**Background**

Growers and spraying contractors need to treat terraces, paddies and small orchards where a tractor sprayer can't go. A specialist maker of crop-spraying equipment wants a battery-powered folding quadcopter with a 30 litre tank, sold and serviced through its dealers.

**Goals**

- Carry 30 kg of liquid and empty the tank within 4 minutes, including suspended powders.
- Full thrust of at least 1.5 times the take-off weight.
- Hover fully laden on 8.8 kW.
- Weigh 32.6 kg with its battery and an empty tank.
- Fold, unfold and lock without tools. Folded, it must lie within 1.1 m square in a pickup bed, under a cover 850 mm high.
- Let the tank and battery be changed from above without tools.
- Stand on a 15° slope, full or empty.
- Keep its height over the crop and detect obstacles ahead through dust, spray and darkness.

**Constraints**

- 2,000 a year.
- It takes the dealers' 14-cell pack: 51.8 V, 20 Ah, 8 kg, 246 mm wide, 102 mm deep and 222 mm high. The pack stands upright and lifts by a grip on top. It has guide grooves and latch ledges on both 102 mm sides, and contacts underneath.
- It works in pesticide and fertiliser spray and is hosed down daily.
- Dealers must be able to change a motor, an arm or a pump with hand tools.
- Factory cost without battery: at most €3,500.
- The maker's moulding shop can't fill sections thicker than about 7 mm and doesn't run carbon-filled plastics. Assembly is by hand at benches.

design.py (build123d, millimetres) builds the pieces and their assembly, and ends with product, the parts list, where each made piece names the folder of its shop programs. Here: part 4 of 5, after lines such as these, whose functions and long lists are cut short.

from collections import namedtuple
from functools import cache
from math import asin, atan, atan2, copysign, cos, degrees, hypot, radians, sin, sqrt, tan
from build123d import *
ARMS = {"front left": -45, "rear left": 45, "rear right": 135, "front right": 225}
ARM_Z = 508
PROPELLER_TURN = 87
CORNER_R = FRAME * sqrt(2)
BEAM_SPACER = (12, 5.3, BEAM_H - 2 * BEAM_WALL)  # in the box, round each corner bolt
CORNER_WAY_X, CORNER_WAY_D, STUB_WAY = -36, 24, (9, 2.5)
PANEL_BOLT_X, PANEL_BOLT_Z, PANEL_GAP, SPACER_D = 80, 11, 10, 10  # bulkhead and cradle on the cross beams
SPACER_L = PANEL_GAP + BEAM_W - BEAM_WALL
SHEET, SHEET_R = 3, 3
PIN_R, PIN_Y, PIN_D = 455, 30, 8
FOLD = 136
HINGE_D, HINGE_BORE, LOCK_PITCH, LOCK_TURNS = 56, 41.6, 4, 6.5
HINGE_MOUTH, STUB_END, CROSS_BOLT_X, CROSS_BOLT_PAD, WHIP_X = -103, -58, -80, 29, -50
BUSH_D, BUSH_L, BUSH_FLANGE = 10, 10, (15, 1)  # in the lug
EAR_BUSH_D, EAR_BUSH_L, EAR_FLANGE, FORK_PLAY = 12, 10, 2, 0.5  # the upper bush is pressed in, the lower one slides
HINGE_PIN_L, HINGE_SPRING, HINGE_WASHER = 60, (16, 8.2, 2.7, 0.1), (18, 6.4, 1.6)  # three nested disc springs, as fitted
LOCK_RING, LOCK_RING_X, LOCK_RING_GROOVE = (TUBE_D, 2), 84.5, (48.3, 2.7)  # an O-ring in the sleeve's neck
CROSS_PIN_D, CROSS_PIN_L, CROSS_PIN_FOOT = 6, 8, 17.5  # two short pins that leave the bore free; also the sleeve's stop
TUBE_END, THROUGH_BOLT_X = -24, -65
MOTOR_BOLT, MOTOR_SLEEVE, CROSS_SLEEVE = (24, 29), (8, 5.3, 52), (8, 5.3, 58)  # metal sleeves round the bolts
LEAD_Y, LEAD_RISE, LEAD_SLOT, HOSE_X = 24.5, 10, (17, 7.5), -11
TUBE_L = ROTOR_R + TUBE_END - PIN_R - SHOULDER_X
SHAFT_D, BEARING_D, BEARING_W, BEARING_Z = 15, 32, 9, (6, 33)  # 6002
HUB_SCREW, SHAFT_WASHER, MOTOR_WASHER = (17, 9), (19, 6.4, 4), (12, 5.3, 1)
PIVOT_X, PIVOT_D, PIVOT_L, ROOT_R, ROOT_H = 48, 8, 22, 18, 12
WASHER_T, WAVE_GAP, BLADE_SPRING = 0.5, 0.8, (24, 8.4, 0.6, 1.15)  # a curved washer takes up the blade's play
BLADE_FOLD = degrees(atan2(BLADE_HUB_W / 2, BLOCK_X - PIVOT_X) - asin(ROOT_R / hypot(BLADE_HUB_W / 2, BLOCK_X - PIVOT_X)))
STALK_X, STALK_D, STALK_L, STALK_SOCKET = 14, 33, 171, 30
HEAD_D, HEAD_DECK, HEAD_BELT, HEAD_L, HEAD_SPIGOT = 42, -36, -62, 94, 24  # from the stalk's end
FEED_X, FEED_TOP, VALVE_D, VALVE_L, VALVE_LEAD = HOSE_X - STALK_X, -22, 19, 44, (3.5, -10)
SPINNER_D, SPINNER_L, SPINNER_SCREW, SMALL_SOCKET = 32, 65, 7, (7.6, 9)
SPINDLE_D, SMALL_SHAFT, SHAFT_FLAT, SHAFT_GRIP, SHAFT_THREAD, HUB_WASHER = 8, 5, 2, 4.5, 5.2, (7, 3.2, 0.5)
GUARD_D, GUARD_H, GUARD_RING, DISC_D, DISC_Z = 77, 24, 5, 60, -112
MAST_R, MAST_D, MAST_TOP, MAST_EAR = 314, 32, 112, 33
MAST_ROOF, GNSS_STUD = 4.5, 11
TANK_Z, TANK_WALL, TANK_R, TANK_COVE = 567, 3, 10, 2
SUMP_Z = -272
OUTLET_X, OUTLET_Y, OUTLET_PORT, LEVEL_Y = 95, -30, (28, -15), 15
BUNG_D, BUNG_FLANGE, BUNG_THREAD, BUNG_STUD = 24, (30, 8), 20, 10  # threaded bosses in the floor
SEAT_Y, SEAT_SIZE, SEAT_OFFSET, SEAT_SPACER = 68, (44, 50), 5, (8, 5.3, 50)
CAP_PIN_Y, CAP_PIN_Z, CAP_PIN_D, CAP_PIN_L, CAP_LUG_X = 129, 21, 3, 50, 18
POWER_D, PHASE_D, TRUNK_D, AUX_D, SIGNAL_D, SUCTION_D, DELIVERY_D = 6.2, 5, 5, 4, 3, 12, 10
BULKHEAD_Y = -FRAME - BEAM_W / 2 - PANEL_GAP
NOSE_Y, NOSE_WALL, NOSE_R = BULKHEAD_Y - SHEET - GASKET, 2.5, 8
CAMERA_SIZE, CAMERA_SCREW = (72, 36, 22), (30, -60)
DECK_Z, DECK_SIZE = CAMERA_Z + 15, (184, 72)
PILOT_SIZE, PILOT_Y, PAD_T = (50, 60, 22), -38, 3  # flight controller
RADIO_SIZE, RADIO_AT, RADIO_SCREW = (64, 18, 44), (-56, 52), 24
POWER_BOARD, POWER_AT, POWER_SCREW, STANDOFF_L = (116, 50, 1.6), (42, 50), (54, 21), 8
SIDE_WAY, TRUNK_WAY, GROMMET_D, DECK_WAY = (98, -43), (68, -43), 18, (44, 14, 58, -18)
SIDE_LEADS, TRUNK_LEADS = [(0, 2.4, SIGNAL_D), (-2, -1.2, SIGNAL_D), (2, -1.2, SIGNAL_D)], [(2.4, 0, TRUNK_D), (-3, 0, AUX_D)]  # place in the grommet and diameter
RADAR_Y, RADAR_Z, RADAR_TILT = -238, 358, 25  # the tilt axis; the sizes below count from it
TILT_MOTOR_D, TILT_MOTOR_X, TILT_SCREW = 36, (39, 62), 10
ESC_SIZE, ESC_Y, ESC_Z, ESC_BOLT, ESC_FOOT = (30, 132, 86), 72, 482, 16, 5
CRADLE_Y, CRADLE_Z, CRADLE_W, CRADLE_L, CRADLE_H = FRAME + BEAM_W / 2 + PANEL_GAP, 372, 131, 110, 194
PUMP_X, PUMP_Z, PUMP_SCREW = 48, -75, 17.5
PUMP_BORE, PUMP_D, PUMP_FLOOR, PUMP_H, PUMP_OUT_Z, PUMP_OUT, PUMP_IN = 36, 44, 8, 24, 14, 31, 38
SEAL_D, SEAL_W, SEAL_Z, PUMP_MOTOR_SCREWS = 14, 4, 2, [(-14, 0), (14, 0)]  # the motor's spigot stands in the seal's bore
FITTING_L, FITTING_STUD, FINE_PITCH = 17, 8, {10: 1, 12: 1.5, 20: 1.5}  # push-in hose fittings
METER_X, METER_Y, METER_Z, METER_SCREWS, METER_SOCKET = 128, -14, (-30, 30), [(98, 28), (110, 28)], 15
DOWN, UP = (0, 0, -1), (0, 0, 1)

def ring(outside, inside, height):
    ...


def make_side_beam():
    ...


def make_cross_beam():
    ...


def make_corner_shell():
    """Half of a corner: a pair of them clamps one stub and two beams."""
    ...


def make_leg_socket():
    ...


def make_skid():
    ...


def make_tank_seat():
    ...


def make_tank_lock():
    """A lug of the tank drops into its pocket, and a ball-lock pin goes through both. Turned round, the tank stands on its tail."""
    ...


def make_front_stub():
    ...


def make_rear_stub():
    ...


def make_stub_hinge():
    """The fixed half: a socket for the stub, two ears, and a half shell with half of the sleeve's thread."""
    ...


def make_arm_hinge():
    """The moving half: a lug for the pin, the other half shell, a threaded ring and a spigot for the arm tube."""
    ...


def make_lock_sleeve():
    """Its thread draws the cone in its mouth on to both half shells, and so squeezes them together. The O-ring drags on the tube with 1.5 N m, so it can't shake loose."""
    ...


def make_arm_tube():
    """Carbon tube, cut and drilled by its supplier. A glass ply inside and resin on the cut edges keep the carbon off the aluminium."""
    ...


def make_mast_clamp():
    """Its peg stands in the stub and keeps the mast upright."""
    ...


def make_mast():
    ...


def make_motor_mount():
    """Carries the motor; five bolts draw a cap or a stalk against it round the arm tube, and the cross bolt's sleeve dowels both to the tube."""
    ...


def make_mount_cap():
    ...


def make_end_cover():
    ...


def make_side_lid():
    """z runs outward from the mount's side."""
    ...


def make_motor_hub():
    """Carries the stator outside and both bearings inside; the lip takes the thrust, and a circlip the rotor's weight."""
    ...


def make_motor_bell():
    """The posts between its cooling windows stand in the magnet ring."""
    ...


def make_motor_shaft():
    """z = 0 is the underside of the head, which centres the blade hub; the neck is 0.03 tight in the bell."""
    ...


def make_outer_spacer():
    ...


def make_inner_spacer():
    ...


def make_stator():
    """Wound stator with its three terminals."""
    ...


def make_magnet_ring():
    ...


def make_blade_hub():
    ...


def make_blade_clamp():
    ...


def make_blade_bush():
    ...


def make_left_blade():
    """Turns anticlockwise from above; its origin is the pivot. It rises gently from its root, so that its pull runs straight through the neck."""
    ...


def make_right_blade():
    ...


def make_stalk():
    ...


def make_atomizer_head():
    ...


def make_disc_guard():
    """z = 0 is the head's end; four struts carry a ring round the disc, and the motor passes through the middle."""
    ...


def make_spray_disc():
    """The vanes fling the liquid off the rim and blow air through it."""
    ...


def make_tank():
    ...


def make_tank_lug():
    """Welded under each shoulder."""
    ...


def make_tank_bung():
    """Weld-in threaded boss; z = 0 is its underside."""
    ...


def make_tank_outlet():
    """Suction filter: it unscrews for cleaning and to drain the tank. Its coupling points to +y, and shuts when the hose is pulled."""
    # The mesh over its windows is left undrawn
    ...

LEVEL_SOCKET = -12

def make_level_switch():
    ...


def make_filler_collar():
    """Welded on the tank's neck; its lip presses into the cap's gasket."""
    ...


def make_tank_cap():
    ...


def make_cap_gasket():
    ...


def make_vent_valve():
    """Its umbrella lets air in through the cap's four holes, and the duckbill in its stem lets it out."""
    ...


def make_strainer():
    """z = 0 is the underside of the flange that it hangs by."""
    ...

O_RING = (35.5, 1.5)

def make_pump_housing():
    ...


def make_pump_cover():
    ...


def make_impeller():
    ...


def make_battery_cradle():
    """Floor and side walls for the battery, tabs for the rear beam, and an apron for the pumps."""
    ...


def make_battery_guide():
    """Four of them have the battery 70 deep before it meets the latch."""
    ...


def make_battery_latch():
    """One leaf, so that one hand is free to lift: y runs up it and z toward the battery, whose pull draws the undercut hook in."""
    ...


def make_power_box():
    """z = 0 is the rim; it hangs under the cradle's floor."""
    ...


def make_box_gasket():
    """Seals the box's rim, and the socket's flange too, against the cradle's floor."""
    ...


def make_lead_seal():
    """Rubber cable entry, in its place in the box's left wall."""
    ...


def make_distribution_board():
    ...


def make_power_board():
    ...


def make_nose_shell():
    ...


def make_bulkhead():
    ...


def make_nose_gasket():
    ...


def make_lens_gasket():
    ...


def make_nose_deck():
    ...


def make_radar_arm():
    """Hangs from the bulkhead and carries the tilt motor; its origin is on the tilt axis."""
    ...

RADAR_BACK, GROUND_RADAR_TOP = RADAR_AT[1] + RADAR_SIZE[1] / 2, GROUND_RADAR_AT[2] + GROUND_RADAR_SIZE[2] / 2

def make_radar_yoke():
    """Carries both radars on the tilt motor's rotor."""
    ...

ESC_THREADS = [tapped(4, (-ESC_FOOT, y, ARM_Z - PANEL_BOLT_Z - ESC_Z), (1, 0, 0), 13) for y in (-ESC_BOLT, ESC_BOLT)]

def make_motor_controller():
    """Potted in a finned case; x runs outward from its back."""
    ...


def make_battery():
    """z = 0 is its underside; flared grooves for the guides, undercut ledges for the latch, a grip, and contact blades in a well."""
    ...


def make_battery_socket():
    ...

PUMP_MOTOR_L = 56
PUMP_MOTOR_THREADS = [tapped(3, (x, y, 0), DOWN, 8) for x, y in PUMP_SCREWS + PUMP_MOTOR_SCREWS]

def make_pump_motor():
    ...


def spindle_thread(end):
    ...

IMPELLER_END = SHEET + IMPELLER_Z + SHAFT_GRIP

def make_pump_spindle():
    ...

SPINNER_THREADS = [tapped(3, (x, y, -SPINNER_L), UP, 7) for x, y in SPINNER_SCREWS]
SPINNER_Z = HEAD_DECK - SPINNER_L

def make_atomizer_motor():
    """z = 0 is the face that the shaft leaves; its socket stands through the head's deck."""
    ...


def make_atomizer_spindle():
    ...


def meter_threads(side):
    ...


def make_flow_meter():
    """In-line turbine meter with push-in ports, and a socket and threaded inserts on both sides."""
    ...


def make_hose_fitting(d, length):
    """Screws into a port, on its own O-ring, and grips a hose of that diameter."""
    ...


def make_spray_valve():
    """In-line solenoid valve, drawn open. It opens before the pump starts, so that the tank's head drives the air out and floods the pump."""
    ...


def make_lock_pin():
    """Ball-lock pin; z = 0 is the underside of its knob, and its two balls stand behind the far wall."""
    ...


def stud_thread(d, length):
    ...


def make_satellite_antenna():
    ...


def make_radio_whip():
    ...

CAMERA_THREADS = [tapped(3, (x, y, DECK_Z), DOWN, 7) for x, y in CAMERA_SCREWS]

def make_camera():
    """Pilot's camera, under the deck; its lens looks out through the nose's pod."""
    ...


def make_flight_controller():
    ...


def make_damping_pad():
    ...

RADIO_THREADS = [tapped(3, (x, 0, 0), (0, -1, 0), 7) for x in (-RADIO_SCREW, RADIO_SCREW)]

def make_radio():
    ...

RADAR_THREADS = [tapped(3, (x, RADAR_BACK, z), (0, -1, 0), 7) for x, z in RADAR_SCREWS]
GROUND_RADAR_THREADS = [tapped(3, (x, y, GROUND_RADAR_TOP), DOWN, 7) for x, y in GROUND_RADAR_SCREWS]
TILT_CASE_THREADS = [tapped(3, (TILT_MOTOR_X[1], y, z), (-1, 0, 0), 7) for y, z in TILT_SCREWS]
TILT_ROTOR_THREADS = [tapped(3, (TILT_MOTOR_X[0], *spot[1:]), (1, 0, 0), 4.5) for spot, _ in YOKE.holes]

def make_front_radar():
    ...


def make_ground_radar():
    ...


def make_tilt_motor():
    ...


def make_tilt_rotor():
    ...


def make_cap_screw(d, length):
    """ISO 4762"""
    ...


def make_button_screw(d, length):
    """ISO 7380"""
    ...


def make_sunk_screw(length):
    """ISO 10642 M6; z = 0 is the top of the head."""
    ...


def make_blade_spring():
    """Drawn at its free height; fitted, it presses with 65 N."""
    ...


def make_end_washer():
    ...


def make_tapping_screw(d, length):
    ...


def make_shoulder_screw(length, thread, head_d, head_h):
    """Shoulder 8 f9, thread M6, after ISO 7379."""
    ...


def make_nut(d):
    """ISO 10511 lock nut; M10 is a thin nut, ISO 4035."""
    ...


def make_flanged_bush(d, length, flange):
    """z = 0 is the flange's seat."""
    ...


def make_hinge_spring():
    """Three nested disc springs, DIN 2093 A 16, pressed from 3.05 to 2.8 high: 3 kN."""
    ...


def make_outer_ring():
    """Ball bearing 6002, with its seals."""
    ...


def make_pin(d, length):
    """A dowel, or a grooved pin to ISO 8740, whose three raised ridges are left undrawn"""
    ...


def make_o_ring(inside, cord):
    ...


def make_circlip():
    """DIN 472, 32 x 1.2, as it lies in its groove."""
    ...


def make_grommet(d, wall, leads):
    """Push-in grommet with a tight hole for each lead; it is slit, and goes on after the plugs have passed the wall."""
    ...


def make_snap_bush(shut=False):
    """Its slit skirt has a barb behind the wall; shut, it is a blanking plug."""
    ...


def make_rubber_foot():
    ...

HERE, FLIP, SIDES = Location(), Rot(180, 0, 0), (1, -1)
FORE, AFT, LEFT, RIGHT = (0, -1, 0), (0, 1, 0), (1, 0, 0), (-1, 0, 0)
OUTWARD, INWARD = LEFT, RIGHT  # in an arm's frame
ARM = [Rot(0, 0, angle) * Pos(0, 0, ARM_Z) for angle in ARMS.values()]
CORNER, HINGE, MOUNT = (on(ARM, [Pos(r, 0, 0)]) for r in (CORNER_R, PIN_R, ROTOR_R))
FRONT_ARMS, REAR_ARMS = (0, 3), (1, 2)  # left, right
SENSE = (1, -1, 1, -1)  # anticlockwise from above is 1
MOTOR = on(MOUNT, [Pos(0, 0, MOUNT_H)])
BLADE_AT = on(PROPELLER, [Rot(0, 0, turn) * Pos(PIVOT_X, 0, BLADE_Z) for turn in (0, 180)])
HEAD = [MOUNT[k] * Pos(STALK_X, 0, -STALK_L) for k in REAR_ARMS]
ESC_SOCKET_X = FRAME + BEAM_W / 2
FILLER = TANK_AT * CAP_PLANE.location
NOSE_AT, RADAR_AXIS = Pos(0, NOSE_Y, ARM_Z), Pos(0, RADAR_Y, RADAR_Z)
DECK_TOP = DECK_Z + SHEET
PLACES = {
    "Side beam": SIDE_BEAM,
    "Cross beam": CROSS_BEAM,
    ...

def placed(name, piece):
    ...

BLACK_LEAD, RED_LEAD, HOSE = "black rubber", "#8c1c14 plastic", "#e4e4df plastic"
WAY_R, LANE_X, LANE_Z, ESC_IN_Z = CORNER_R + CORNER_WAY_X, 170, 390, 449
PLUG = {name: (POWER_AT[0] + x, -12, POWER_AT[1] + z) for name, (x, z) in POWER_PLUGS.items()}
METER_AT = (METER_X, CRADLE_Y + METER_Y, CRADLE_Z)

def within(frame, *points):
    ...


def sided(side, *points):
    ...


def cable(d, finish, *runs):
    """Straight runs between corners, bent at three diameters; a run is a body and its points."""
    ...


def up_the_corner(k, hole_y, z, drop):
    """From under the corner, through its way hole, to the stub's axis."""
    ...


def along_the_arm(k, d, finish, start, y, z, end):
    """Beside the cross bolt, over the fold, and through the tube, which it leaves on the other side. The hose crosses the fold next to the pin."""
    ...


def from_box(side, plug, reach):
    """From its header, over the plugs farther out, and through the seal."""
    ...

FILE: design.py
def spray_line(side, k):
    """One side's hoses and leads: tank, pump, meter, atomizer."""
    (x, y, z), socket = METER_AT, HEAD_DECK + SMALL_SOCKET[1]
    pump_z, outlet_z, spigot = CRADLE_Z + PUMP_Z, TANK_Z + SUMP_Z - BUNG_FLANGE[1] + OUTLET_PORT[1], OUTLET_Y + OUTLET_PORT[0]
    return [cable(SUCTION_D, HOSE, ("frame", sided(side, (OUTLET_X, spigot, outlet_z), (OUTLET_X, spigot + 19, outlet_z), (OUTLET_X + 32, 50, outlet_z - 26), (OUTLET_X + 34, 112, outlet_z - 6),
                                                   (PUMP_X, 102, pump_z), (PUMP_X, CRADLE_Y - PUMP_IN - FITTING_L, pump_z)))),
            cable(DELIVERY_D, HOSE, ("frame", sided(side, (PUMP_X + PUMP_OUT + FITTING_L, y, pump_z), (x, y, pump_z), (x, y, z + METER_Z[0])))),
            along_the_arm(k, DELIVERY_D, HOSE, [*sided(side, (x, y, z + METER_Z[1]), (x, y, z + METER_Z[1] + 16)), *up_the_corner(k, 5.5, 0, 52)], 9.5, 0,
                          [(THROUGH_BOLT_X + 10, -9.5, 0), (HOSE_X, 0, 0), (HOSE_X, 0, FEED_TOP + VALVE_L - STALK_L)]),
            along_the_arm(k, AUX_D, BLACK_LEAD, [*from_box(side, "atomizer", 142), *sided(side, (142, 220, 425)), *up_the_corner(k, 3.8, -8.2, 66)], 6.5, -8.2,
                          [(-45, -6.5, 8.2), (STALK_X - 6, 0, 8.2), (STALK_X - 6, 0, -STALK_L), (STALK_X, 0, -STALK_L - 22),
                           (STALK_X, 0, socket - STALK_L)]),
            cable(SIGNAL_D, BLACK_LEAD, (f"{ARM_NAMES[k]} arm", within(HEAD[REAR_ARMS.index(k)], (FEED_X + VALVE_D / 2 - 1, *VALVE_LEAD), (0, *VALVE_LEAD), (0, VALVE_LEAD[0], socket)))),
            cable(AUX_D, BLACK_LEAD, ("frame", [*from_box(side, "pump", 118), *sided(side, (118, 284, pump_z), (PUMP_X, 284, pump_z), (PUMP_X, CRADLE_Y + SHEET + PUMP_MOTOR_L + SMALL_SOCKET[1], pump_z))])),
            cable(SIGNAL_D, BLACK_LEAD, ("frame", [*from_box(side, "meter", 154), *sided(side, (154, 230, z - 4), (154, y, z), (x + METER_SOCKET, y, z))]))]


def nose_line(side, k):
    """One side's antenna leads, and the bus and throttle lines of its motor controllers."""
    x, z, y = SIDE_WAY[0], ARM_Z + SIDE_WAY[1], BULKHEAD_Y + 24
    nose = lambda *points: within(NOSE_AT, *points)
    satellite, whip, can = ((x + step, z + rise) for step, rise, _ in SIDE_LEADS)
    leave = lambda up, x, z, depth: [*up_the_corner(k, 5, up, 58)[::-1], *sided(side, (x, y + 6, ARM_Z - 58), (x, y - 8, z), (x, NOSE_Y - depth, z))]
    port, bus = DECK_TOP + PAD_T + 13, PLUG["left bus" if side > 0 else "right bus"]
    return [cable(SIGNAL_D, BLACK_LEAD, ("frame", [*within(ARM[k], (MAST_R, 0, MAST_TOP - GNSS_STUD), (MAST_R, 0, 3), (CORNER_R, 5, 3)), *leave(3, *satellite, 22),
                                                   *nose((side * x, -22, port), (side * (PILOT_SIZE[0] / 2 + 3), -22, port))])),
            cable(SIGNAL_D, BLACK_LEAD, ("frame", [*within(HINGE[k], (WHIP_X, 0, 5 - HINGE_D / 2), (WHIP_X, 0, -3), (CROSS_BOLT_X + 8, 5, -3)), *leave(-3, *whip, 10),
                                                   *nose((side * whip[0], -10, 12), (RADIO_AT[0] + side * 20, -10, 12), (RADIO_AT[0] + side * 20, -10, RADIO_AT[1] - RADIO_SIZE[2] / 2))])),
            cable(SIGNAL_D, BLACK_LEAD, ("frame", [*sided(side, (ESC_SOCKET_X, -ESC_Y - 12, 444), (178, -ESC_Y - 12, 444), (160, -125, 436), (can[0], y + 12, 444), (can[0], y - 8, can[1]),
                                                          (can[0], NOSE_Y - 14, can[1])),
                                                   *nose((side * can[0], -14, 16), (bus[0], -14, 16), bus)])),
            cable(SIGNAL_D, BLACK_LEAD, ("frame", sided(side, (ESC_SOCKET_X, -20, 462), (178, -20, 462), (178, 20, 462), (ESC_SOCKET_X, 20, 462))))]


def single_cables():
    (trunk, bus), z, port = (TRUNK_WAY[0] + lead[0] for lead in TRUNK_LEADS), ARM_Z + TRUNK_WAY[1], DECK_TOP + PAD_T + 13
    nose, radar = (lambda *points, frame=frame: within(frame, *points) for frame in (NOSE_AT, RADAR_AXIS))
    tilt_x, back = TILT_MOTOR_X[1] - 8, BULKHEAD_Y + 20
    return [cable(TRUNK_D, BLACK_LEAD, ("frame", [*from_box(1, "trunk", LANE_X + 9), (LANE_X + 9, 225, 380), (LANE_X + 9, 150, 380), (LANE_X - 10, 100, 380), (LANE_X - 10, -115, 424),
                                                  (120, -165, 430), (trunk, -170, z), (trunk, NOSE_Y - 19, z), *nose((trunk, -19, 12), PLUG["trunk"])])),
            cable(AUX_D, BLACK_LEAD, ("frame", [*nose(PLUG["radar"], (bus, -15, TRUNK_WAY[1])), (bus, back, z), (tilt_x, back, RADAR_Z), *radar((tilt_x, TILT_MOTOR_D / 2, 0))])),
            cable(SIGNAL_D, BLACK_LEAD, ("frame", radar((tilt_x, 0, TILT_MOTOR_D / 2), (tilt_x, 0, 30))), ("radar", radar((tilt_x - 6, 14, 50), (12, 14, 42), (12, RADAR_BACK, 42)))),
            cable(SIGNAL_D, BLACK_LEAD, ("radar", radar((-12, RADAR_BACK, 42), (-12, 32, 42), (-12, 32, GROUND_RADAR_TOP)))),
            cable(TRUNK_D, BLACK_LEAD, ("frame", [*from_box(-1, "trunk", 168), (-168, 165, 350), (-30, 80, 256), (0, LEVEL_Y, 256), (0, LEVEL_Y, TANK_Z + SUMP_Z - BUNG_FLANGE[1] + LEVEL_SOCKET)])),
            cable(TRUNK_D, BLACK_LEAD, ("frame", nose(PLUG["pilot"], (PLUG["pilot"][0], -44, PLUG["pilot"][2]), (POWER_AT[0] + 4, -44, PLUG["pilot"][2]), (POWER_AT[0] + 4, -44, port - 1),
                                                       (PILOT_SIZE[0] / 2 + 3, -44, port - 1)))),
            cable(SIGNAL_D, BLACK_LEAD, ("frame", nose(PLUG["radio"], (RADIO_AT[0] + RADIO_SIZE[0] / 2, *PLUG["radio"][1:])))),
            cable(SIGNAL_D, BLACK_LEAD, ("frame", nose((-CAMERA_SIZE[0] / 2, -58, DECK_Z - 8), (-48, -58, DECK_Z - 8), (-48, -15, DECK_Z - 8), (-48, -15, RADIO_AT[1] - RADIO_SIZE[2] / 2))))]


ARM_NAMES = list(ARMS)


# ---------------------------------------------------------------- The product's lists

def copies(names, part=0, parts=1):
    """The copies of these pieces; where they are shared among several arms or sides, those of one."""
    return [f"{name}-{k + 1}" for name in names.split(", ") for n in [len(PLACES[name]) // parts] for k in range(part * n, (part + 1) * n)]


def place_of(copy):
    name, _, number = copy.rpartition("-")
    return PLACES[name][int(number) - 1]


def spot(place, at=(0, 0, 0)):
    return [round(v, 3) for v in (place * Pos(*at)).position]


def way_of(place, way=UP):
    return [round(v, 5) for v in (place * Pos(*way)).position - place.position]


def fit(names, way=UP, travel=40, part=0, parts=1):
    """A step for each copy; way is where it comes from, in its own frame."""
    return [{"put": [copy], "from": way_of(place_of(copy), way), "travel": travel} for copy in copies(names, part, parts)]


def together(names, way, travel):
    """A step for copies that go in as one; way is in the product's frame."""
    return [{"put": names, "from": list(way), "travel": travel}]


def group(name, steps, way, travel):
    return [{"group": name, "steps": steps}, *together([f"@{name}"], way, travel)]


def pairs(first, second, how):
    """Joins each copy of the first to its share of the second's."""
    a, b = copies(first), copies(second)
    return [[copy, b[k * len(b) // len(a)], how] for k, copy in enumerate(a)]


def made(folder, material, finish, **more):
    return {"folder": folder, "material": material, "finish": finish, **more}


def unit(name, finish, material, grams, **more):
    return {"bought": name, "finish": finish, "material": material, "grams": grams, **more}


def standard(name, finish):
    return {"bought": name, "finish": finish}


def fastener(name, finish="blackened steel"):
    """All are stainless, as the spray rusts plated steel."""
    return {"bought": name, "finish": finish, "material": "stainless steel 304"}


PITCH = {3: 0.5, 4: 0.7, 5: 0.8, 6: 1}


def thread(male, d, start, end, pitch=0):
    return {"male": male, "d": d, "pitch": pitch or PITCH[d], "from": list(start), "to": list(end)}


def tapped_holes(holes):
    return [thread(False, hole.tap, hole.at, Vector(hole.at) + Vector(hole.along) * hole.tap_depth) for hole in holes]


def blades_of(k):
    return copies("Left blade" if SENSE[k] > 0 else "Right blade", k // 2, 2)


def stub_of(k):
    return f"Front stub-{FRONT_ARMS.index(k) + 1}" if k in FRONT_ARMS else f"Rear stub-{REAR_ARMS.index(k) + 1}"


def arm_copies(k):
    shared = copies("Arm hinge, Hinge bush, Arm tube, Tube pin, Motor mount, Mount sleeve, Mount washer, Mount bolt, Mount nut, Motor sleeve, Motor washer, Motor bolt, "
                    "Cover screw, Side lid, Lid screw, Motor hub, Stator, Bearing outer ring, Outer spacer, Circlip", k, 4)
    if k in FRONT_ARMS:
        return shared + copies("Mount cap, Front end cover", FRONT_ARMS.index(k), 2)
    return shared + copies("Rear end cover, Stalk, Stalk bolt, Stalk nut, Atomizer head, Spray valve, Atomizer motor, Atomizer screw, Disc guard", REAR_ARMS.index(k), 2)


def frame_steps():
    shells, steps = copies("Corner shell"), []
    for k in range(4):
        steps += [{"group": f"stub {k + 1}", "steps": [{"put": [stub_of(k)]}, *fit("Stub hinge", OUTWARD, 60, k, 4), *fit("Stub bolt", UP, 80, k, 4), *fit("Stub nut", UP, 20, k, 4),
                                                       *({"put": [bush], "path": [[10 * v for v in way_of(place_of(bush))], [40 * v for v in way_of(HINGE[k], AFT)]]}
                                                         for bush in copies("Ear bush", k, 4))]}]
    steps += [{"group": f"beam {k + 1}", "steps": [{"put": [beam]}, *fit("Beam spacer", OUTWARD, 50, k, 4)]} for k, beam in enumerate(copies("Side beam, Cross beam"))]
    steps += [{"put": shells[::2]}, *fit("Cable bush", UP, 15), *together([f"@beam {k + 1}" for k in range(4)], UP, 60),
              *together([f"@stub {k + 1}" for k in range(4)], UP, 60), *together(shells[1::2], UP, 40)]
    for side, legs in enumerate(((0, 1), (2, 3))):
        steps += group(f"skid {side + 1}", [{"put": [f"Skid-{side + 1}"]}, *(step for k in legs for step in fit("Leg socket", DOWN, 70, k, 4) + fit("Leg bolt, Leg nut", UP, 45, k, 4))], DOWN, 40)
    return [*steps, *fit("Corner bolt, Beam bolt", UP, 80), *fit("Corner nut, Blanking plug", UP, 15), *fit("Tank seat, Tank lock, Seat bolt", UP, 100), *fit("Seat spacer", UP, 55), *fit("Seat nut", UP, 15),
            *fit("Motor controller", OUTWARD), *fit("Controller screw"), *fit("Stub grommet"), *(step for n in range(2) for step in mast_steps(n)), *fit("Mast clamp, Mast bolt"),
            *fit("Mast nut, Blanking screw", UP, 15), *fit("Radio whip", DOWN, 15)]


def mast_steps(n):
    return group(f"mast {n + 1}", [{"put": copies("Mast", n, 2)}, *fit("Satellite antenna", UP, 15, n, 2), *fit("Antenna nut", UP, MAST_TOP, n, 2)], UP, 40)


def motor_steps(k):
    bearing = lambda n: together([f"Bearing outer ring-{2 * k + n}", f"Bearing inner ring-{2 * k + n}"], DOWN, 60)
    rotor = [{"put": copies("Motor bell", k, 4)}, *fit("Motor shaft", UP, 60, k, 4), *fit("Magnet ring", DOWN, 20, k, 4)]
    return [{"put": copies("Motor hub", k, 4)}, *bearing(2), *fit("Outer spacer, Inner spacer", DOWN, 50, k, 4), *bearing(1), *fit("Circlip", DOWN, 15, k, 4), *fit("Stator", UP, 40, k, 4),
            *group(f"rotor {k + 1}", rotor, UP, 60), *fit("Shaft washer, Shaft screw", UP, 20, k, 4)]


def atomizer_steps(n):
    return [{"put": copies("Atomizer head", n, 2)}, *together(copies("Atomizer motor, Atomizer spindle", n, 2), DOWN, 80), *fit("Atomizer screw", UP, 75, n, 2),
            *fit("Disc guard, Spray disc", DOWN, 35, n, 2), *fit("Disc washer, Disc nut, Spray valve", UP, 15, n, 2), *fit("Stalk", DOWN, 35, n, 2), *fit("Stalk bolt, Stalk nut", UP, 45, n, 2)]


def arm_steps(k):
    outward, one = way_of(ARM[k], OUTWARD), lambda names, way=UP, travel=40: fit(names, way, travel, k, 4)
    sleeve = [{"group": f"sleeve {k + 1}", "steps": [{"put": copies("Lock sleeve", k, 4)}, *one("Lock O-ring", UP, 15)]},
              {"put": [f"@sleeve {k + 1}"], "lead": LOCK_PITCH, "at": spot(HINGE[k]), "path": [[length * v for v in outward] for length in (12 * LOCK_PITCH, TUBE_L)]}]
    upper_washer, lower_washer = copies("Mount washer", k, 4)
    steps = [*group(f"hinge {k + 1}", [{"put": copies("Arm hinge", k, 4)}, *one("Hinge bush")], outward, 80), *one("Hinge pin", UP, 75), *one("Hinge spring, Hinge washer, Hinge nut"),
             *one("Arm tube", OUTWARD, 60), *sleeve, *one("Tube pin", UP, 15), *one("Motor mount, Mount sleeve", UP, 65), *together([upper_washer], UP, 10),
             *group(f"motor {k + 1}", motor_steps(k), UP, 30)]
    if k in FRONT_ARMS:
        steps += fit("Mount cap, Front end cover", UP, 40, FRONT_ARMS.index(k), 2)
    else:
        steps += group(f"atomizer {k + 1}", atomizer_steps(REAR_ARMS.index(k)), DOWN, 40) + fit("Rear end cover", UP, 40, REAR_ARMS.index(k), 2)
    return [*steps, *one("Motor sleeve, Motor washer, Motor bolt, Mount bolt", UP, 75), *together([lower_washer], DOWN, 20),
            *one("Mount nut, Cover screw, Side lid, Lid screw", UP, 15)]


def propeller_steps(k):
    washers = copies("Blade washer", k, 4)
    blades = [step for blade, bush in zip(blades_of(k), copies("Blade bush", k, 4)) for step in group(blade.lower(), [{"put": [bush]}, *together([blade], UP, 30)], UP, 30)]
    return [*group(f"propeller {k + 1}", [{"put": copies("Blade hub", k, 4)}, *together(washers[::2], UP, 20), *blades, *together(washers[1::2], UP, 20),
                                          *fit("Blade spring, Blade clamp, Blade pin", UP, 30, k, 4)], UP, 30), *fit("Hub screw", UP, 40, k, 4)]


def cradle_steps():
    box = [{"put": ["Power box-1"]}, *group("board", [{"put": ["Distribution board-1"]}, *fit("Battery socket")], UP, 40), *fit("Board screw, Lead seal, Box gasket")]
    steps = [{"put": ["Battery cradle-1"]}, *group("power box", box, DOWN, 35), *fit("Box screw", UP, 20), *fit("Battery pad", DOWN, 10), *fit("Battery guide", INWARD, 20),
             *fit("Guide screw"), *fit("Battery latch", DOWN, 20), *({"put": [screw], "path": [[-20, 0, 0], [0, 0, CRADLE_H]]} for screw in copies("Latch screw")),
             *fit("Latch nut", UP, 15), *fit("Flow meter", FORE, 20), *fit("Meter screw", UP, 15)]
    for n in range(2):
        steps += [*together(copies("Pump motor, Pump spindle", n, 2), AFT, 30), *fit("Pump motor screw", UP, 15, n, 2),
                  *group(f"pump {n + 1}", [{"put": copies("Pump housing", n, 2)}, *fit("Shaft seal", DOWN, 10, n, 2)], FORE, 25),
                  *fit("Impeller, Impeller washer, Impeller nut, Pump O-ring, Pump cover, Pump screw", UP, 40, n, 2), *fit("Inlet fitting, Outlet fitting", UP, 12, n, 2)]
    return [*fit("Panel spacer", UP, 30, 1, 2), *group("cradle", steps, AFT, 120), *fit("Cradle bolt", UP, 50), *fit("Panel nut", UP, 20, 1, 2)]


def nose_steps():
    radar = [{"put": ["Tilt motor-1", "Tilt rotor-1"]}, *fit("Radar yoke", RIGHT, 20), *fit("Yoke screw", UP, 12), *fit("Front radar", FORE, 20), *fit("Ground radar", DOWN, 20),
             *fit("Radar screw", UP, 12), *fit("Radar arm", LEFT, 70), *fit("Tilt motor screw", UP, 12)]
    plate = [{"put": ["Bulkhead-1"]}, *fit("Standoff, Side grommet, Trunk grommet, Power board, Power board screw", UP, 15), *fit("Radio", FORE, 15), *fit("Radio screw", UP, 15),
             *group("radar", radar, DOWN, 40), *fit("Radar bolt, Radar nut", UP, 15)]
    deck = [{"put": ["Nose deck-1"]}, *fit("Camera", DOWN, 15), *fit("Lens gasket, Camera screw, Damping pad, Flight controller", UP, 30)]
    return [*fit("Panel spacer", UP, 30, 0, 2), *group("bulkhead", plate, FORE, 80), *group("deck", deck, FORE, 40), *fit("Bulkhead bolt, Deck bolt", UP, 50), *fit("Panel nut", UP, 20, 0, 2),
            *fit("Nose gasket", UP, 110), *fit("Nose shell", FORE, 110), *fit("Nose screw", UP, 18)]


def tank_steps():
    cap = [{"put": ["Tank cap-1"]}, *fit("Cap gasket, Vent valve", DOWN, 30)]
    return group("tank", [{"put": ["Tank-1"]}, *fit("Tank lug, Tank bung, Tank outlet, Level switch", DOWN, 55), *fit("Filler collar", UP, 30), *fit("Strainer", UP, 80),
                          *group("cap", cap, way_of(FILLER), 40), *fit("Cap pin", DOWN, 90)], UP, 340) + fit("Lock pin", UP, 35)


def hinge(name, parent, child, place, at=(0, 0, 0), axis=UP, **more):
    return {"name": name, "type": "hinge", "on": parent, "moves": child, "at": spot(place, at), "axis": way_of(place, axis), **more}


def stowed(k):
    """Before an arm folds, its sleeve is unscrewed and its blades are laid along it."""
    name, sense = ARM_NAMES[k], SENSE[k]
    return {f"{name} lock": 360 * LOCK_TURNS, f"{name} rotor": sense * (90 - PROPELLER_TURN), f"{name} blade 1": 90 * sense, f"{name} blade 2": -90 * sense}


def arm_joints(k):
    """The sleeve holds an arm out. Folded, friction holds it: the disc springs press the sliding ear bush on the lug, which gives 6 N m."""
    name, unlocked = ARM_NAMES[k], 360 * LOCK_TURNS
    return [hinge(f"{name} fold", "frame", f"{name} arm", HINGE[k], (0, PIN_Y, 0), range=[0, FOLD], after=stowed(k), holds_by=[f"Hinge bush-{2 * k + 2}", f"Ear bush-{2 * k + 2}"]),
            {**hinge(f"{name} lock", f"{name} arm", f"{name} sleeve", HINGE[k], axis=OUTWARD, range=[0, unlocked], holds_by=[f"Lock O-ring-{k + 1}", f"Arm tube-{k + 1}"]),
             "type": "screw", "pitch": LOCK_PITCH},
            hinge(f"{name} rotor", f"{name} arm", f"{name} rotor", MOTOR[k]),
            *(hinge(f"{name} blade {n + 1}", f"{name} rotor", f"{name} blade {n + 1}", BLADE_AT[2 * k + n], range=[-BLADE_FOLD, BLADE_FOLD],
                    holds_by=[f"Blade washer-{4 * k + 2 * n + 1}", blades_of(k)[n]]) for n in range(2))]


def arm_stops(k):
    name = ARM_NAMES[k]
    return [*({"joint": f"{name} fold", "at": angle, "between": [f"Arm hinge-{k + 1}", f"Stub hinge-{k + 1}"]} for angle in (0, FOLD)),
            *({"joint": f"{name} lock", "at": 360 * turns, "between": [f"Lock sleeve-{k + 1}", stop]} for turns, stop in ((0, f"Arm hinge-{k + 1}"), (LOCK_TURNS, f"Tube pin-{2 * k + 1}"))),
            *({"joint": f"{name} blade {n + 1}", "at": side * BLADE_FOLD, "between": [blades_of(k)[n], f"Blade hub-{k + 1}"]} for n in range(2) for side in SIDES)]


def at_work(turns, tilt):
    """Rotors, pumps and atomizers run while the radar sweeps."""
    return {**{f"{name} rotor": sense * (360 * turns + 90 - PROPELLER_TURN) for name, sense in zip(ARMS, SENSE)},
            **{f"{side} {what}": 720 * turns for side in SIDE_NAMES for what in ("pump", "atomizer")}, "radar tilt": tilt}


SIDE_NAMES = ("left", "right")
ANODISED, GUNMETAL = "#202123 anodised", "#56575b anodised"
BLACK, SATIN, CARBON, GREY, TANK_GREY, ORANGE = "#1d1e20 plastic", "#202123 paint", "#2a2b2d plastic", "#8b8b93 plastic", "#a9aaae plastic", "#c4621f plastic"

NYLON, DIE_CAST, TUBE, PLATE_ALLOY, BAR_ALLOY = "PA6-GF30", "aluminium A380", "aluminium 6061-T6", "aluminium 5052-H32", "aluminium 7075-T6"

if __name__ == "__main__":
    m5x70, m5x65, m3x8, m3x6 = (make_cap_screw(d, length) for d, length in ((5, 70), (5, 65), (3, 8), (3, 6)))
    m5_nut, m4_nut, m3_nut, short_screw, long_screw = make_nut(5), make_nut(4), make_nut(3), make_tapping_screw(2.9, 9.5), make_tapping_screw(3.5, 13)
    end_cover = make_end_cover()
    assembly = Compound(children=[
        *placed("Side beam", make_side_beam()),  # Side beam
        *placed("Cross beam", make_cross_beam()),  # Cross beam
        *placed("Beam spacer", ring(*BEAM_SPACER)),  # Beam spacer
        *placed("Corner shell", make_corner_shell()),  # Corner shell
        *placed("Corner bolt", m5x70),  # Corner bolt
        *placed("Beam bolt", m5x65),  # Beam bolt
        *placed("Corner nut", m5_nut),  # Corner nut
        *placed("Blanking plug", make_snap_bush(shut=True)),  # Blanking plug
        *placed("Cable bush", make_snap_bush()),  # Cable bush
        *placed("Leg socket", make_leg_socket()),  # Leg socket
        *placed("Skid", make_skid()),  # Skid
        *placed("Leg bolt", make_cap_screw(5, 40)),  # Leg bolt
        *placed("Leg nut", m5_nut),  # Leg nut
        *placed("Tank seat", make_tank_seat()),  # Tank seat
        *placed("Tank lock", make_tank_lock()),  # Tank lock
        *placed("Seat bolt", m5x65),  # Seat bolt
        *placed("Seat spacer", ring(*SEAT_SPACER)),  # Seat spacer
        *placed("Seat nut", m5_nut),  # Seat nut
        *placed("Front stub", make_front_stub()),  # Front stub
        *placed("Rear stub", make_rear_stub()),  # Rear stub
        *placed("Stub grommet", make_grommet(*STUB_WAY, [(0, 0, SIGNAL_D)])),  # Stub grommet
        *placed("Stub hinge", make_stub_hinge()),  # Stub hinge
        *placed("Stub bolt", m5x65),  # Stub bolt
        *placed("Stub nut", m5_nut),  # Stub nut
        *placed("Radio whip", make_radio_whip()),  # Radio whip
        *placed("Blanking screw", make_button_screw(6, 6)),  # Blanking screw
        *placed("Mast", make_mast()),  # Mast
        *placed("Mast clamp", make_mast_clamp()),  # Mast clamp
        *placed("Mast bolt", make_cap_screw(4, 16)),  # Mast bolt
        *placed("Mast nut", m4_nut),  # Mast nut
        *placed("Satellite antenna", make_satellite_antenna()),  # Satellite antenna
        *placed("Antenna nut", make_nut(10)),  # Antenna nut
        *placed("Ear bush", make_flanged_bush(EAR_BUSH_D + 0.02, EAR_BUSH_L, EAR_FLANGE)),  # Ear bush
        *placed("Hinge pin", make_shoulder_screw(HINGE_PIN_L, 11, 13, 5.5)),  # Hinge pin
        *placed("Hinge spring", make_hinge_spring()),  # Hinge spring
        *placed("Hinge washer", ring(*HINGE_WASHER)),  # Hinge washer
        *placed("Hinge nut", make_nut(6)),  # Hinge nut
        *placed("Arm hinge", make_arm_hinge()),  # Arm hinge
        *placed("Hinge bush", make_flanged_bush(BUSH_D, BUSH_L, BUSH_FLANGE[1])),  # Hinge bush
        *placed("Arm tube", make_arm_tube()),  # Arm tube
        *placed("Tube pin", make_pin(CROSS_PIN_D, CROSS_PIN_L)),  # Tube pin
        *placed("Lock sleeve", make_lock_sleeve()),  # Lock sleeve
        *placed("Lock O-ring", make_o_ring(*LOCK_RING)),  # Lock O-ring
        *placed("Motor mount", make_motor_mount()),  # Motor mount
        *placed("Mount sleeve", ring(*CROSS_SLEEVE)),  # Mount sleeve
        *placed("Mount washer", ring(*MOTOR_WASHER)),  # Mount washer
        *placed("Mount bolt", m5x70),  # Mount bolt
        *placed("Mount nut", m5_nut),  # Mount nut
        *placed("Mount cap", make_mount_cap()),  # Mount cap
        *placed("Motor sleeve", ring(*MOTOR_SLEEVE)),  # Motor sleeve
        *placed("Motor washer", ring(*MOTOR_WASHER)),  # Motor washer
        *placed("Motor bolt", m5x65),  # Motor bolt
        *placed("Front end cover", end_cover),  # Front end cover
        *placed("Rear end cover", end_cover),  # Rear end cover
        *placed("Cover screw", short_screw),  # Cover screw
        *placed("Side lid", make_side_lid()),  # Side lid
        *placed("Lid screw", short_screw),  # Lid screw
        *placed("Motor hub", make_motor_hub()),  # Motor hub
        *placed("Stator", make_stator()),  # Stator
        *placed("Bearing outer ring", make_outer_ring()),  # Bearing outer ring
        *placed("Bearing inner ring", ring(20.4, SHAFT_D, BEARING_W)),  # Bearing inner ring
        *placed("Outer spacer", make_outer_spacer()),  # Outer spacer
        *placed("Inner spacer", make_inner_spacer()),  # Inner spacer
        *placed("Circlip", make_circlip()),  # Circlip
        *placed("Motor bell", make_motor_bell()),  # Motor bell
        *placed("Magnet ring", make_magnet_ring()),  # Magnet ring
        *placed("Motor shaft", make_motor_shaft()),  # Motor shaft
        *placed("Shaft washer", make_end_washer()),  # Shaft washer
        *placed("Shaft screw", make_sunk_screw(16)),  # Shaft screw
        *placed("Blade hub", make_blade_hub()),  # Blade hub
        *placed("Blade clamp", make_blade_clamp()),  # Blade clamp
        *placed("Hub screw", make_cap_screw(4, 35)),  # Hub screw
        *placed("Blade pin", make_shoulder_screw(PIVOT_L, 6, 13, 3)),  # Blade pin
        *placed("Blade washer", ring(32, PIN_D + 0.2, WASHER_T)),  # Blade washer
        *placed("Blade spring", make_blade_spring()),  # Blade spring
        *placed("Blade bush", make_blade_bush()),  # Blade bush
        *placed("Left blade", make_left_blade()),  # Left blade
        *placed("Right blade", make_right_blade()),  # Right blade
        *placed("Stalk", make_stalk()),  # Stalk
        *placed("Stalk bolt", make_cap_screw(4, 35)),  # Stalk bolt
        *placed("Stalk nut", m4_nut),  # Stalk nut
        *placed("Atomizer head", make_atomizer_head()),  # Atomizer head
        *placed("Spray valve", make_spray_valve()),  # Spray valve
        *placed("Atomizer motor", make_atomizer_motor()),  # Atomizer motor
        *placed("Atomizer spindle", make_atomizer_spindle()),  # Atomizer spindle
        *placed("Atomizer screw", m3x8),  # Atomizer screw
        *placed("Disc guard", make_disc_guard()),  # Disc guard
        *placed("Spray disc", make_spray_disc()),  # Spray disc
        *placed("Disc washer", ring(*HUB_WASHER)),  # Disc washer
        *placed("Disc nut", m3_nut),  # Disc nut
        *placed("Motor controller", make_motor_controller()),  # Motor controller
        *placed("Controller screw", make_cap_screw(4, 12)),  # Controller screw
        *placed("Tank", make_tank()),  # Tank
        *placed("Tank lug", make_tank_lug()),  # Tank lug
        *placed("Lock pin", make_lock_pin()),  # Lock pin
        *placed("Tank bung", make_tank_bung()),  # Tank bung
        *placed("Tank outlet", make_tank_outlet()),  # Tank outlet
        *placed("Level switch", make_level_switch()),  # Level switch
        *placed("Filler collar", make_filler_collar()),  # Filler collar
        *placed("Strainer", make_strainer()),  # Strainer
        *placed("Tank cap", make_tank_cap()),  # Tank cap
        *placed("Cap gasket", make_cap_gasket()),  # Cap gasket
        *placed("Vent valve", make_vent_valve()),  # Vent valve
        *placed("Cap pin", make_pin(CAP_PIN_D, CAP_PIN_L)),  # Cap pin
        *placed("Panel spacer", ring(SPACER_D, 5.3, SPACER_L)),  # Panel spacer
        *placed("Bulkhead bolt", make_button_screw(5, 40)),  # Bulkhead bolt
        *placed("Deck bolt", make_button_screw(5, 45)),  # Deck bolt
        *placed("Cradle bolt", make_button_screw(5, 40)),  # Cradle bolt
        *placed("Panel nut", m5_nut),  # Panel nut
        *placed("Battery cradle", make_battery_cradle()),  # Battery cradle
        *placed("Battery guide", make_battery_guide()),  # Battery guide
        *placed("Guide screw", make_cap_screw(3, 10)),  # Guide screw
        *placed("Battery latch", make_battery_latch()),  # Battery latch
        *placed("Latch screw", make_cap_screw(3, 12)),  # Latch screw
        *placed("Latch nut", m3_nut),  # Latch nut
        *placed("Battery pad", make_rubber_foot()),  # Battery pad
        *placed("Battery", make_battery()),  # Battery
        *placed("Power box", make_power_box()),  # Power box
        *placed("Box gasket", make_box_gasket()),  # Box gasket
        *placed("Box screw", long_screw),  # Box screw
        *placed("Lead seal", make_lead_seal()),  # Lead seal
        *placed("Distribution board", make_distribution_board()),  # Distribution board
        *placed("Board screw", short_screw),  # Board screw
        *placed("Battery socket", make_battery_socket()),  # Battery socket
        *placed("Pump motor", make_pump_motor()),  # Pump motor
        *placed("Pump spindle", make_pump_spindle()),  # Pump spindle
        *placed("Pump housing", make_pump_housing()),  # Pump housing
        *placed("Pump motor screw", make_button_screw(3, 8)),  # Pump motor screw
        *placed("Shaft seal", ring(SEAL_D, SPINDLE_D, SEAL_W)),  # Shaft seal
        *placed("Impeller", make_impeller()),  # Impeller
        *placed("Impeller washer", ring(*HUB_WASHER)),  # Impeller washer
        *placed("Impeller nut", m3_nut),  # Impeller nut
        *placed("Pump O-ring", make_o_ring(*O_RING)),  # Pump O-ring
        *placed("Pump cover", make_pump_cover()),  # Pump cover
        *placed("Pump screw", make_cap_screw(3, 35)),  # Pump screw
        *placed("Inlet fitting", make_hose_fitting(SUCTION_D, FITTING_L)),  # Inlet fitting
        *placed("Outlet fitting", make_hose_fitting(DELIVERY_D, FITTING_L)),  # Outlet fitting
        *placed("Flow meter", make_flow_meter()),  # Flow meter
        *placed("Meter screw", make_button_screw(3, 8)),  # Meter screw
        *placed("Bulkhead", make_bulkhead()),  # Bulkhead
        *placed("Side grommet", make_grommet(GROMMET_D, SHEET, SIDE_LEADS)),  # Side grommet
        *placed("Trunk grommet", make_grommet(GROMMET_D, SHEET, TRUNK_LEADS)),  # Trunk grommet
        *placed("Standoff", ring(4.2, 3, STANDOFF_L)),  # Standoff
        *placed("Power board", make_power_board()),  # Power board
        *placed("Power board screw", m3x6),  # Power board screw
        *placed("Radio", make_radio()),  # Radio
        *placed("Radio screw", m3x8),  # Radio screw
        *placed("Nose deck", make_nose_deck()),  # Nose deck
        *placed("Camera", make_camera()),  # Camera
        *placed("Camera screw", m3x8),  # Camera screw
        *placed("Lens gasket", make_lens_gasket()),  # Lens gasket
        *placed("Damping pad", make_damping_pad()),  # Damping pad
        *placed("Flight controller", make_flight_controller()),  # Flight controller
        *placed("Nose gasket", make_nose_gasket()),  # Nose gasket
        *placed("Nose shell", make_nose_shell()),  # Nose shell
        *placed("Nose screw", long_screw),  # Nose screw
        *placed("Radar arm", make_radar_arm()),  # Radar arm
        *placed("Radar bolt", make_cap_screw(4, 12)),  # Radar bolt
        *placed("Radar nut", m4_nut),  # Radar nut
        *placed("Tilt motor", make_tilt_motor()),  # Tilt motor
        *placed("Tilt motor screw", m3x8),  # Tilt motor screw
        *placed("Tilt rotor", make_tilt_rotor()),  # Tilt rotor
        *placed("Radar yoke", make_radar_yoke()),  # Radar yoke
        *placed("Yoke screw", m3x6),  # Yoke screw
        *placed("Front radar", make_front_radar()),  # Front radar
        *placed("Ground radar", make_ground_radar()),  # Ground radar
        *placed("Radar screw", m3x8),  # Radar screw
    ])

    product = {
        "name": "Folding 30 litre spraying quadcopter",
        "yearly": 2000,
        "pieces": {
            "Side beam": made("side_beam", TUBE, ANODISED),
            "Cross beam": made("cross_beam", TUBE, ANODISED),
            "Beam spacer": unit("round spacer 12 x 5.3 x 46", "aluminium", "aluminium", 11.3),
            "Corner shell": made("corner_shell", DIE_CAST, SATIN),
            "Corner bolt": fastener("ISO4762 M5x70"),
            "Beam bolt": fastener("ISO4762 M5x65"),
            "Corner nut": fastener("ISO7040 M5"),
            "Blanking plug": unit("snap-in blanking plug 24", BLACK, "PA6", 1),
            "Cable bush": unit("snap-in cable bush 24", BLACK, "PA6", 0.5),
            "Leg socket": made("leg_socket", DIE_CAST, SATIN),
            "Skid": made("skid", "stainless steel 304", SATIN),
            "Leg bolt": fastener("ISO4762 M5x40"),
            "Leg nut": fastener("ISO7040 M5"),
            "Tank seat": made("tank_seat", NYLON, BLACK),
            "Tank lock": made("tank_lock", NYLON, BLACK),
            "Seat bolt": fastener("ISO4762 M5x65"),
            "Seat spacer": unit("round spacer 8 x 5.3 x 50", "aluminium", "aluminium", 3.8),
            "Seat nut": fastener("ISO7040 M5"),
            "Front stub": made("front_stub", TUBE, ANODISED),
            "Rear stub": made("rear_stub", TUBE, ANODISED),
            "Stub grommet": unit("slit rubber grommet 9 for a 3 mm lead", "black rubber", "rubber", 0.4),
            "Stub hinge": made("stub_hinge", DIE_CAST, SATIN),
            "Stub bolt": fastener("ISO4762 M5x65"),
            "Stub nut": fastener("ISO7040 M5"),
            "Radio whip": unit("2.4 GHz whip antenna, M6 stud", BLACK, "TPU", 9, threads=[thread(True, 6, (0, 0, 0), (0, 0, 7))]),
            "Blanking screw": fastener("ISO7380 M6x6"),
            "Mast": made("mast", NYLON, BLACK),
            "Mast clamp": made("mast_clamp", NYLON, BLACK),
            "Mast bolt": fastener("ISO4762 M4x16"),
            "Mast nut": fastener("ISO10511 M4"),
            "Satellite antenna": unit("helical GNSS antenna, M10 x 1 stud", BLACK, "ABS", 25, threads=stud_thread(10, GNSS_STUD)),
            "Antenna nut": fastener("ISO4035 M10x1", "stainless steel"),
            "Ear bush": unit("flanged bush 8 x 12 x 10", "stainless steel", "stainless steel", 5.9),
            "Hinge pin": unit("ISO 7379 shoulder screw 8 x 60, M6", "blackened steel", "stainless steel", 31, threads=[thread(True, 6, (0, 0, -HINGE_PIN_L), (0, 0, -HINGE_PIN_L - 11))]),
            "Hinge spring": unit("pack of three DIN 2093 disc springs 16 x 8.2 x 0.9", "blackened steel", "stainless spring steel 301", 3.1),
            "Hinge washer": unit("ISO 7093 washer M6", "blackened steel", "stainless steel 304", 2.8),
            "Hinge nut": fastener("ISO7040 M6"),
            "Arm hinge": made("arm_hinge", DIE_CAST, SATIN),
            "Hinge bush": unit("flanged polymer bush 8 x 10 x 10", "dark grey plastic", NYLON, 0.6),
            "Arm tube": unit("carbon fibre tube 45 x 41 x 421 with a glass inner ply and sealed edges", CARBON, "carbon fibre", 176),
            "Tube pin": unit("glass-epoxy dowel 6 x 8", BLACK, "FR4", 0.4),
            "Lock sleeve": made("lock_sleeve", DIE_CAST, SATIN),
            "Lock O-ring": {**standard("ORING 45x2", "black rubber"), "material": "rubber NBR"},
            "Motor mount": made("motor_mount", NYLON, BLACK),
            "Mount sleeve": unit("round spacer 8 x 5.3 x 58", "stainless steel", "stainless steel", 12.9),
            "Mount washer": unit("NF E 25-514 M washer 5.3 x 12 x 1", "blackened steel", "stainless steel 304", 0.7),
            "Mount bolt": fastener("ISO4762 M5x70"),
            "Mount nut": fastener("ISO7040 M5"),
            "Mount cap": made("mount_cap", NYLON, BLACK),
            "Motor sleeve": unit("round spacer 8 x 5.3 x 52", "aluminium", "aluminium", 4),
            "Motor washer": unit("NF E 25-514 M washer 5.3 x 12 x 1", "blackened steel", "stainless steel 304", 0.7),
            "Motor bolt": fastener("ISO4762 M5x65"),
            "Front end cover": made("end_cover", "PC-ABS", GREY),
            "Rear end cover": made("end_cover", "PC-ABS", BLACK),
            "Cover screw": fastener("TAPPING 2.9x9.5"),
            "Side lid": made("side_lid", "PC-ABS", ORANGE),
            "Lid screw": fastener("TAPPING 2.9x9.5"),
            "Motor hub": made("motor_hub", DIE_CAST, SATIN),
            "Stator": unit("frameless brushless outrunner motor 104 x 22, 52 V 2700 W, 85 rpm/V", "copper", "electrical steel", 710),
            "Bearing outer ring": standard("BEARING 6002", "steel"),
            "Bearing inner ring": standard("BEARING 6002", "steel"),
            "Outer spacer": made("outer_spacer", TUBE, "aluminium"),
            "Inner spacer": made("inner_spacer", TUBE, "aluminium"),
            "Circlip": unit("DIN 472 circlip 32 x 1.2", "stainless steel", "stainless spring steel 301", 2.5, flexible=True),
            "Motor bell": made("motor_bell", DIE_CAST, SATIN),
            "Magnet ring": unit("frameless brushless outrunner motor 104 x 22, 52 V 2700 W, 85 rpm/V", SATIN, "steel", 460),
            "Motor shaft": made("motor_shaft", "stainless steel 303", "stainless steel"),
            "Shaft washer": unit("countersunk shaft end washer 19 x 4 for M6", "stainless steel", "stainless steel", 7),
            "Shaft screw": fastener("ISO10642 M6x16"),
            "Blade hub": made("blade_hub", BAR_ALLOY, GUNMETAL),
            "Blade clamp": made("blade_clamp", BAR_ALLOY, GUNMETAL),
            "Hub screw": fastener("ISO4762 M4x35"),
            "Blade pin": unit("low-head shoulder screw 8 x 22, M6", "stainless steel", "stainless steel", 12.5, threads=[thread(True, 6, (0, 0, -PIVOT_L), (0, 0, -PIVOT_L - 6))]),
            "Blade washer": unit("PTFE washer 32 x 8.2 x 0.5", "white plastic", "PTFE", 0.8),
            "Blade spring": unit("curved spring washer 24 x 8.4 x 0.6, 190 N/mm", "stainless steel", "stainless spring steel 301", 1.9, flexible=True),
            "Blade bush": made("blade_bush", TUBE, "aluminium"),
            "Left blade": made("left_blade", NYLON, CARBON),
            "Right blade": made("right_blade", NYLON, CARBON),
            "Stalk": made("stalk", NYLON, BLACK),
            "Stalk bolt": fastener("ISO4762 M4x35"),
            "Stalk nut": fastener("ISO10511 M4"),
            "Atomizer head": made("atomizer_head", "PP-GF30", BLACK),
            "Spray valve": unit("in-line solenoid valve 48 V 4 W, normally closed, FKM, push-in 10, M10 x 1", BLACK, "PPS-GF40", 45, threads=stud_thread(DELIVERY_D, FITTING_STUD)),
            "Atomizer motor": unit("sealed brushless motor with driver and valve output 52 V 200 W, 32 x 65", SATIN, "aluminium", 230, threads=tapped_holes(SPINNER_THREADS)),
            "Atomizer spindle": unit("sealed brushless motor with driver and valve output 52 V 200 W, 32 x 65", "stainless steel", "stainless steel", 15,
                                     threads=spindle_thread(SPINNER_Z - DISC_Z)),
            "Atomizer screw": fastener("ISO4762 M3x8"),
            "Disc guard": made("disc_guard", "PP-GF30", BLACK),
            "Spray disc": made("spray_disc", "acetal (POM)", BLACK),
            "Disc washer": fastener("ISO7089 M3", "stainless steel"),
            "Disc nut": fastener("ISO10511 M3", "stainless steel"),
            "Motor controller": unit("potted brushless motor controller 52 V 150 A with CAN, PWM input and sealed sockets", SATIN, "aluminium", 380, threads=tapped_holes(ESC_THREADS)),
            "Controller screw": fastener("ISO4762 M4x12"),
            "Tank": made("tank", "HDPE", TANK_GREY),
            "Tank lug": made("tank_lug", "HDPE", TANK_GREY),
            "Lock pin": unit("ball-lock pin 8 x 20", "stainless steel", "stainless steel", 24),
            "Tank bung": unit("weld-in tank boss M20 x 1.5", BLACK, "HDPE", 3.5,
                              threads=[thread(False, BUNG_THREAD, (0, 0, 0), (0, 0, BUNG_FLANGE[1] + TANK_WALL), FINE_PITCH[BUNG_THREAD])]),
            "Tank outlet": unit("suction filter 50 mesh, M20 x 1.5, FKM, with swivel elbow and self-closing coupling 12", BLACK, "PP", 20, threads=stud_thread(BUNG_THREAD, -BUNG_STUD)),
            "Level switch": unit("float switch M20 x 1.5, FKM, with socket, 5 V", BLACK, "PP", 14, threads=stud_thread(BUNG_THREAD, -BUNG_STUD)),
            "Filler collar": made("filler_collar", "HDPE", BLACK),
            "Strainer": made("strainer", "PP", "white plastic"),
            "Tank cap": made("tank_cap", "PP", BLACK),
            "Cap gasket": made("cap_gasket", "foam", "black rubber"),
            "Vent valve": unit("two-way umbrella and duckbill valve 14", "black rubber", "rubber FKM", 0.5),
            "Cap pin": unit("ISO 8740 grooved pin 3 x 50", "stainless steel", "stainless steel", 2.7),
            "Panel spacer": unit("round spacer 10 x 5.3 x 28", "aluminium", "aluminium", 4.3),
            "Bulkhead bolt": fastener("ISO7380 M5x40"),
            "Deck bolt": fastener("ISO7380 M5x45"),
            "Cradle bolt": fastener("ISO7380 M5x40"),
            "Panel nut": fastener("ISO7040 M5"),
            "Battery cradle": made("battery_cradle", PLATE_ALLOY, SATIN),
            "Battery guide": made("battery_guide", "acetal (POM)", BLACK),
            "Guide screw": fastener("ISO4762 M3x10"),
            "Battery latch": made("battery_latch", "acetal (POM)", BLACK),
            "Latch screw": fastener("ISO4762 M3x12"),
            "Latch nut": fastener("ISO10511 M3"),
            "Battery pad": standard("FOOT 20x4", "black rubber"),
            "Battery": unit("lithium battery 14S 51.8 V 20 Ah with protection, thermistor and switch", "#3b3837 plastic", "PC-ABS", 8000),
            "Power box": made("power_box", "PA6-GF30 V0", BLACK),
            "Box gasket": made("box_gasket", "foam", "black rubber"),
            "Box screw": fastener("TAPPING 3.5x13"),
            "Lead seal": made("lead_seal", "rubber EPDM", "black rubber"),
            "Distribution board": made("distribution_board", "FR4", "green plastic"),
            "Board screw": fastener("TAPPING 2.9x9.5"),
            "Battery socket": unit("blade battery socket 60 V 400 A with floating contacts for plus, minus and signal", BLACK, "PBT-GF30", 135),
            "Pump motor": unit("sealed brushless motor with driver 52 V 100 W, 43 x 56", SATIN, "aluminium", 250, threads=tapped_holes(PUMP_MOTOR_THREADS)),
            "Pump spindle": unit("sealed brushless motor with driver 52 V 100 W, 43 x 56", "stainless steel", "stainless steel", 17, threads=spindle_thread(IMPELLER_END)),
            "Pump housing": made("pump_housing", "PP-GF30", BLACK),
            "Pump motor screw": fastener("ISO7380 M3x8"),
            "Shaft seal": unit("lip seal 8 x 14 x 4 FKM", "black rubber", "rubber FKM", 1.2),
            "Impeller": made("impeller", "acetal (POM)", "white plastic"),
            "Impeller washer": fastener("ISO7089 M3", "stainless steel"),
            "Impeller nut": fastener("ISO10511 M3", "stainless steel"),
            "Pump O-ring": {**standard("ORING 35.5x1.5", "black rubber"), "material": "rubber FKM"},
            "Pump cover": made("pump_cover", "PP-GF30", BLACK),
            "Pump screw": fastener("ISO4762 M3x35"),
            "Inlet fitting": unit("push-in fitting 12, M12 x 1.5, FKM", BLACK, "acetal (POM)", 6, threads=stud_thread(SUCTION_D, FITTING_STUD)),
            "Outlet fitting": unit("push-in fitting 10, M10 x 1, FKM", BLACK, "acetal (POM)", 5, threads=stud_thread(DELIVERY_D, FITTING_STUD)),
            "Flow meter": unit("turbine flow meter 5 V, 0.3 to 6 L/min, push-in 10", BLACK, "acetal (POM)", 35, threads=tapped_holes(meter_threads(1) + meter_threads(-1))),
            "Meter screw": fastener("ISO7380 M3x8"),
            "Bulkhead": made("bulkhead", PLATE_ALLOY, ANODISED),
            "Side grommet": unit("slit three-hole rubber grommet 18", "black rubber", "rubber", 2),
            "Trunk grommet": unit("slit two-hole rubber grommet 18", "black rubber", "rubber", 2),
            "Standoff": standard("STANDOFF M3x8", "zinc steel"),
            "Power board": made("power_board", "FR4", "green plastic"),
            "Power board screw": fastener("ISO4762 M3x6"),
            "Radio": unit("sealed 2.4 GHz control and video radio 12 V 8 W", "aluminium", "aluminium", 85, threads=tapped_holes(RADIO_THREADS)),
            "Radio screw": fastener("ISO4762 M3x8"),
            "Nose deck": made("nose_deck", PLATE_ALLOY, "aluminium"),
            "Camera": unit("sealed low-light camera 12 V 2 W", BLACK, "PC", 70, threads=tapped_holes(CAMERA_THREADS)),
            "Camera screw": fastener("ISO4762 M3x8"),
            "Lens gasket": made("lens_gasket", "foam", "black rubber"),
            "Damping pad": unit("self-adhesive damping pad 42 x 52 x 3", "black rubber", "foam", 2),
            "Flight controller": unit("sealed flight controller with GNSS receiver, two supply inputs and two isolated CAN ports, 5 V 4 W", "dark grey paint", "aluminium", 110),
            "Nose gasket": made("nose_gasket", "foam", "black rubber"),
            "Nose shell": made("nose_shell", "PC-ABS", GREY),
            "Nose screw": fastener("TAPPING 3.5x13"),
            "Radar arm": made("radar_arm", PLATE_ALLOY, ANODISED),
            "Radar bolt": fastener("ISO4762 M4x12"),
            "Radar nut": fastener("ISO10511 M4"),
            "Tilt motor": unit("gimbal motor with encoder and driver 12 V 6 W, 36 x 23", SATIN, "aluminium", 50, threads=tapped_holes(TILT_CASE_THREADS)),
            "Tilt motor screw": fastener("ISO4762 M3x8"),
            "Tilt rotor": unit("gimbal motor with encoder and driver 12 V 6 W, 36 x 23", SATIN, "aluminium", 25, threads=tapped_holes(TILT_ROTOR_THREADS)),
            "Radar yoke": made("radar_yoke", PLATE_ALLOY, ANODISED),
            "Yoke screw": fastener("ISO4762 M3x6"),
            "Front radar": unit("obstacle radar 12 V 4 W", BLACK, "PC", 120, threads=tapped_holes(RADAR_THREADS)),
            "Ground radar": unit("terrain radar 12 V 2 W", BLACK, "PC", 60, threads=tapped_holes(GROUND_RADAR_THREADS)),
            "Radar screw": fastener("ISO4762 M3x8"),
        },
        "bodies": {
            "frame": [],
            **{f"{name} arm": arm_copies(k) for k, name in enumerate(ARMS)},
            **{f"{name} sleeve": copies("Lock sleeve, Lock O-ring", k, 4) for k, name in enumerate(ARMS)},
            **{f"{name} rotor": copies("Motor bell, Magnet ring, Motor shaft, Bearing inner ring, Inner spacer, Shaft washer, Shaft screw, Blade hub, Blade clamp, Hub screw, "
                                       "Blade pin, Blade washer, Blade spring", k, 4) for k, name in enumerate(ARMS)},
            **{f"{name} blade {n + 1}": [blade, f"Blade bush-{2 * k + n + 1}"] for k, name in enumerate(ARMS) for n, blade in enumerate(blades_of(k))},
            **{f"{side} disc": copies("Atomizer spindle, Spray disc, Disc washer, Disc nut", n, 2) for n, side in enumerate(SIDE_NAMES)},
            **{f"{side} impeller": copies("Pump spindle, Impeller, Impeller washer, Impeller nut", n, 2) for n, side in enumerate(SIDE_NAMES)},
            "radar": copies("Tilt rotor, Radar yoke, Yoke screw, Front radar, Ground radar, Radar screw"),
            "cap": copies("Tank cap, Cap gasket, Vent valve"),
            "battery": copies("Battery"),
        },
        # Motor bolts, shaft screws, hub screws, blade pins and controller screws go in with thread locker, which no join names
        "joins": [
            *([stub_of(k), f"Stub hinge-{k + 1}", "glue"] for k in range(4)), *pairs("Arm tube", "Arm hinge", "glue"), *pairs("Hinge bush", "Arm hinge", "press"),
            *pairs("Tube pin", "Arm hinge", "glue"), *([f"Ear bush-{2 * k + 1}", f"Stub hinge-{k + 1}", "press"] for k in range(4)),
            *([blade, bush, "overmould"] for k in range(4) for blade, bush in zip(blades_of(k), copies("Blade bush", k, 4))),
            *([f"{bush}-{k + 1}", f"Corner shell-{2 * k + n}", "snap"] for k in range(4) for n, bush in ((1, "Cable bush"), (2, "Blanking plug"))),
            *pairs("Stator", "Motor hub", "glue"), *pairs("Bearing outer ring", "Motor hub", "press"), *pairs("Circlip", "Motor hub", "snap"),
            *pairs("Magnet ring", "Motor bell", "glue"), *pairs("Motor shaft", "Motor bell", "press"),
            *pairs("Disc guard", "Atomizer head", "weld"), *pairs("Shaft seal", "Pump housing", "press"),
            *pairs("Tank bung, Tank lug", "Tank", "weld"), *pairs("Lock pin", "Tank lock", "snap"), *pairs("Filler collar", "Tank", "weld"), *pairs("Strainer", "Filler collar", "rests"),
            *pairs("Cap pin", "Filler collar", "press"), *pairs("Cap gasket", "Tank cap", "press"), *(["Tank-1", seat, "rests"] for seat in copies("Tank seat")[:4]),
            *pairs("Lead seal", "Power box", "glue"), *pairs("Battery pad", "Battery cradle", "glue"), *pairs("Battery socket", "Distribution board", "solder"),
            *pairs("Standoff", "Bulkhead", "press"), *pairs("Damping pad", "Nose deck", "glue"), *pairs("Flight controller", "Damping pad", "glue"), *pairs("Nose gasket", "Bulkhead", "glue"),
            *pairs("Lens gasket", "Camera", "glue"), *pairs("Side grommet, Trunk grommet", "Bulkhead", "press"),
        ],
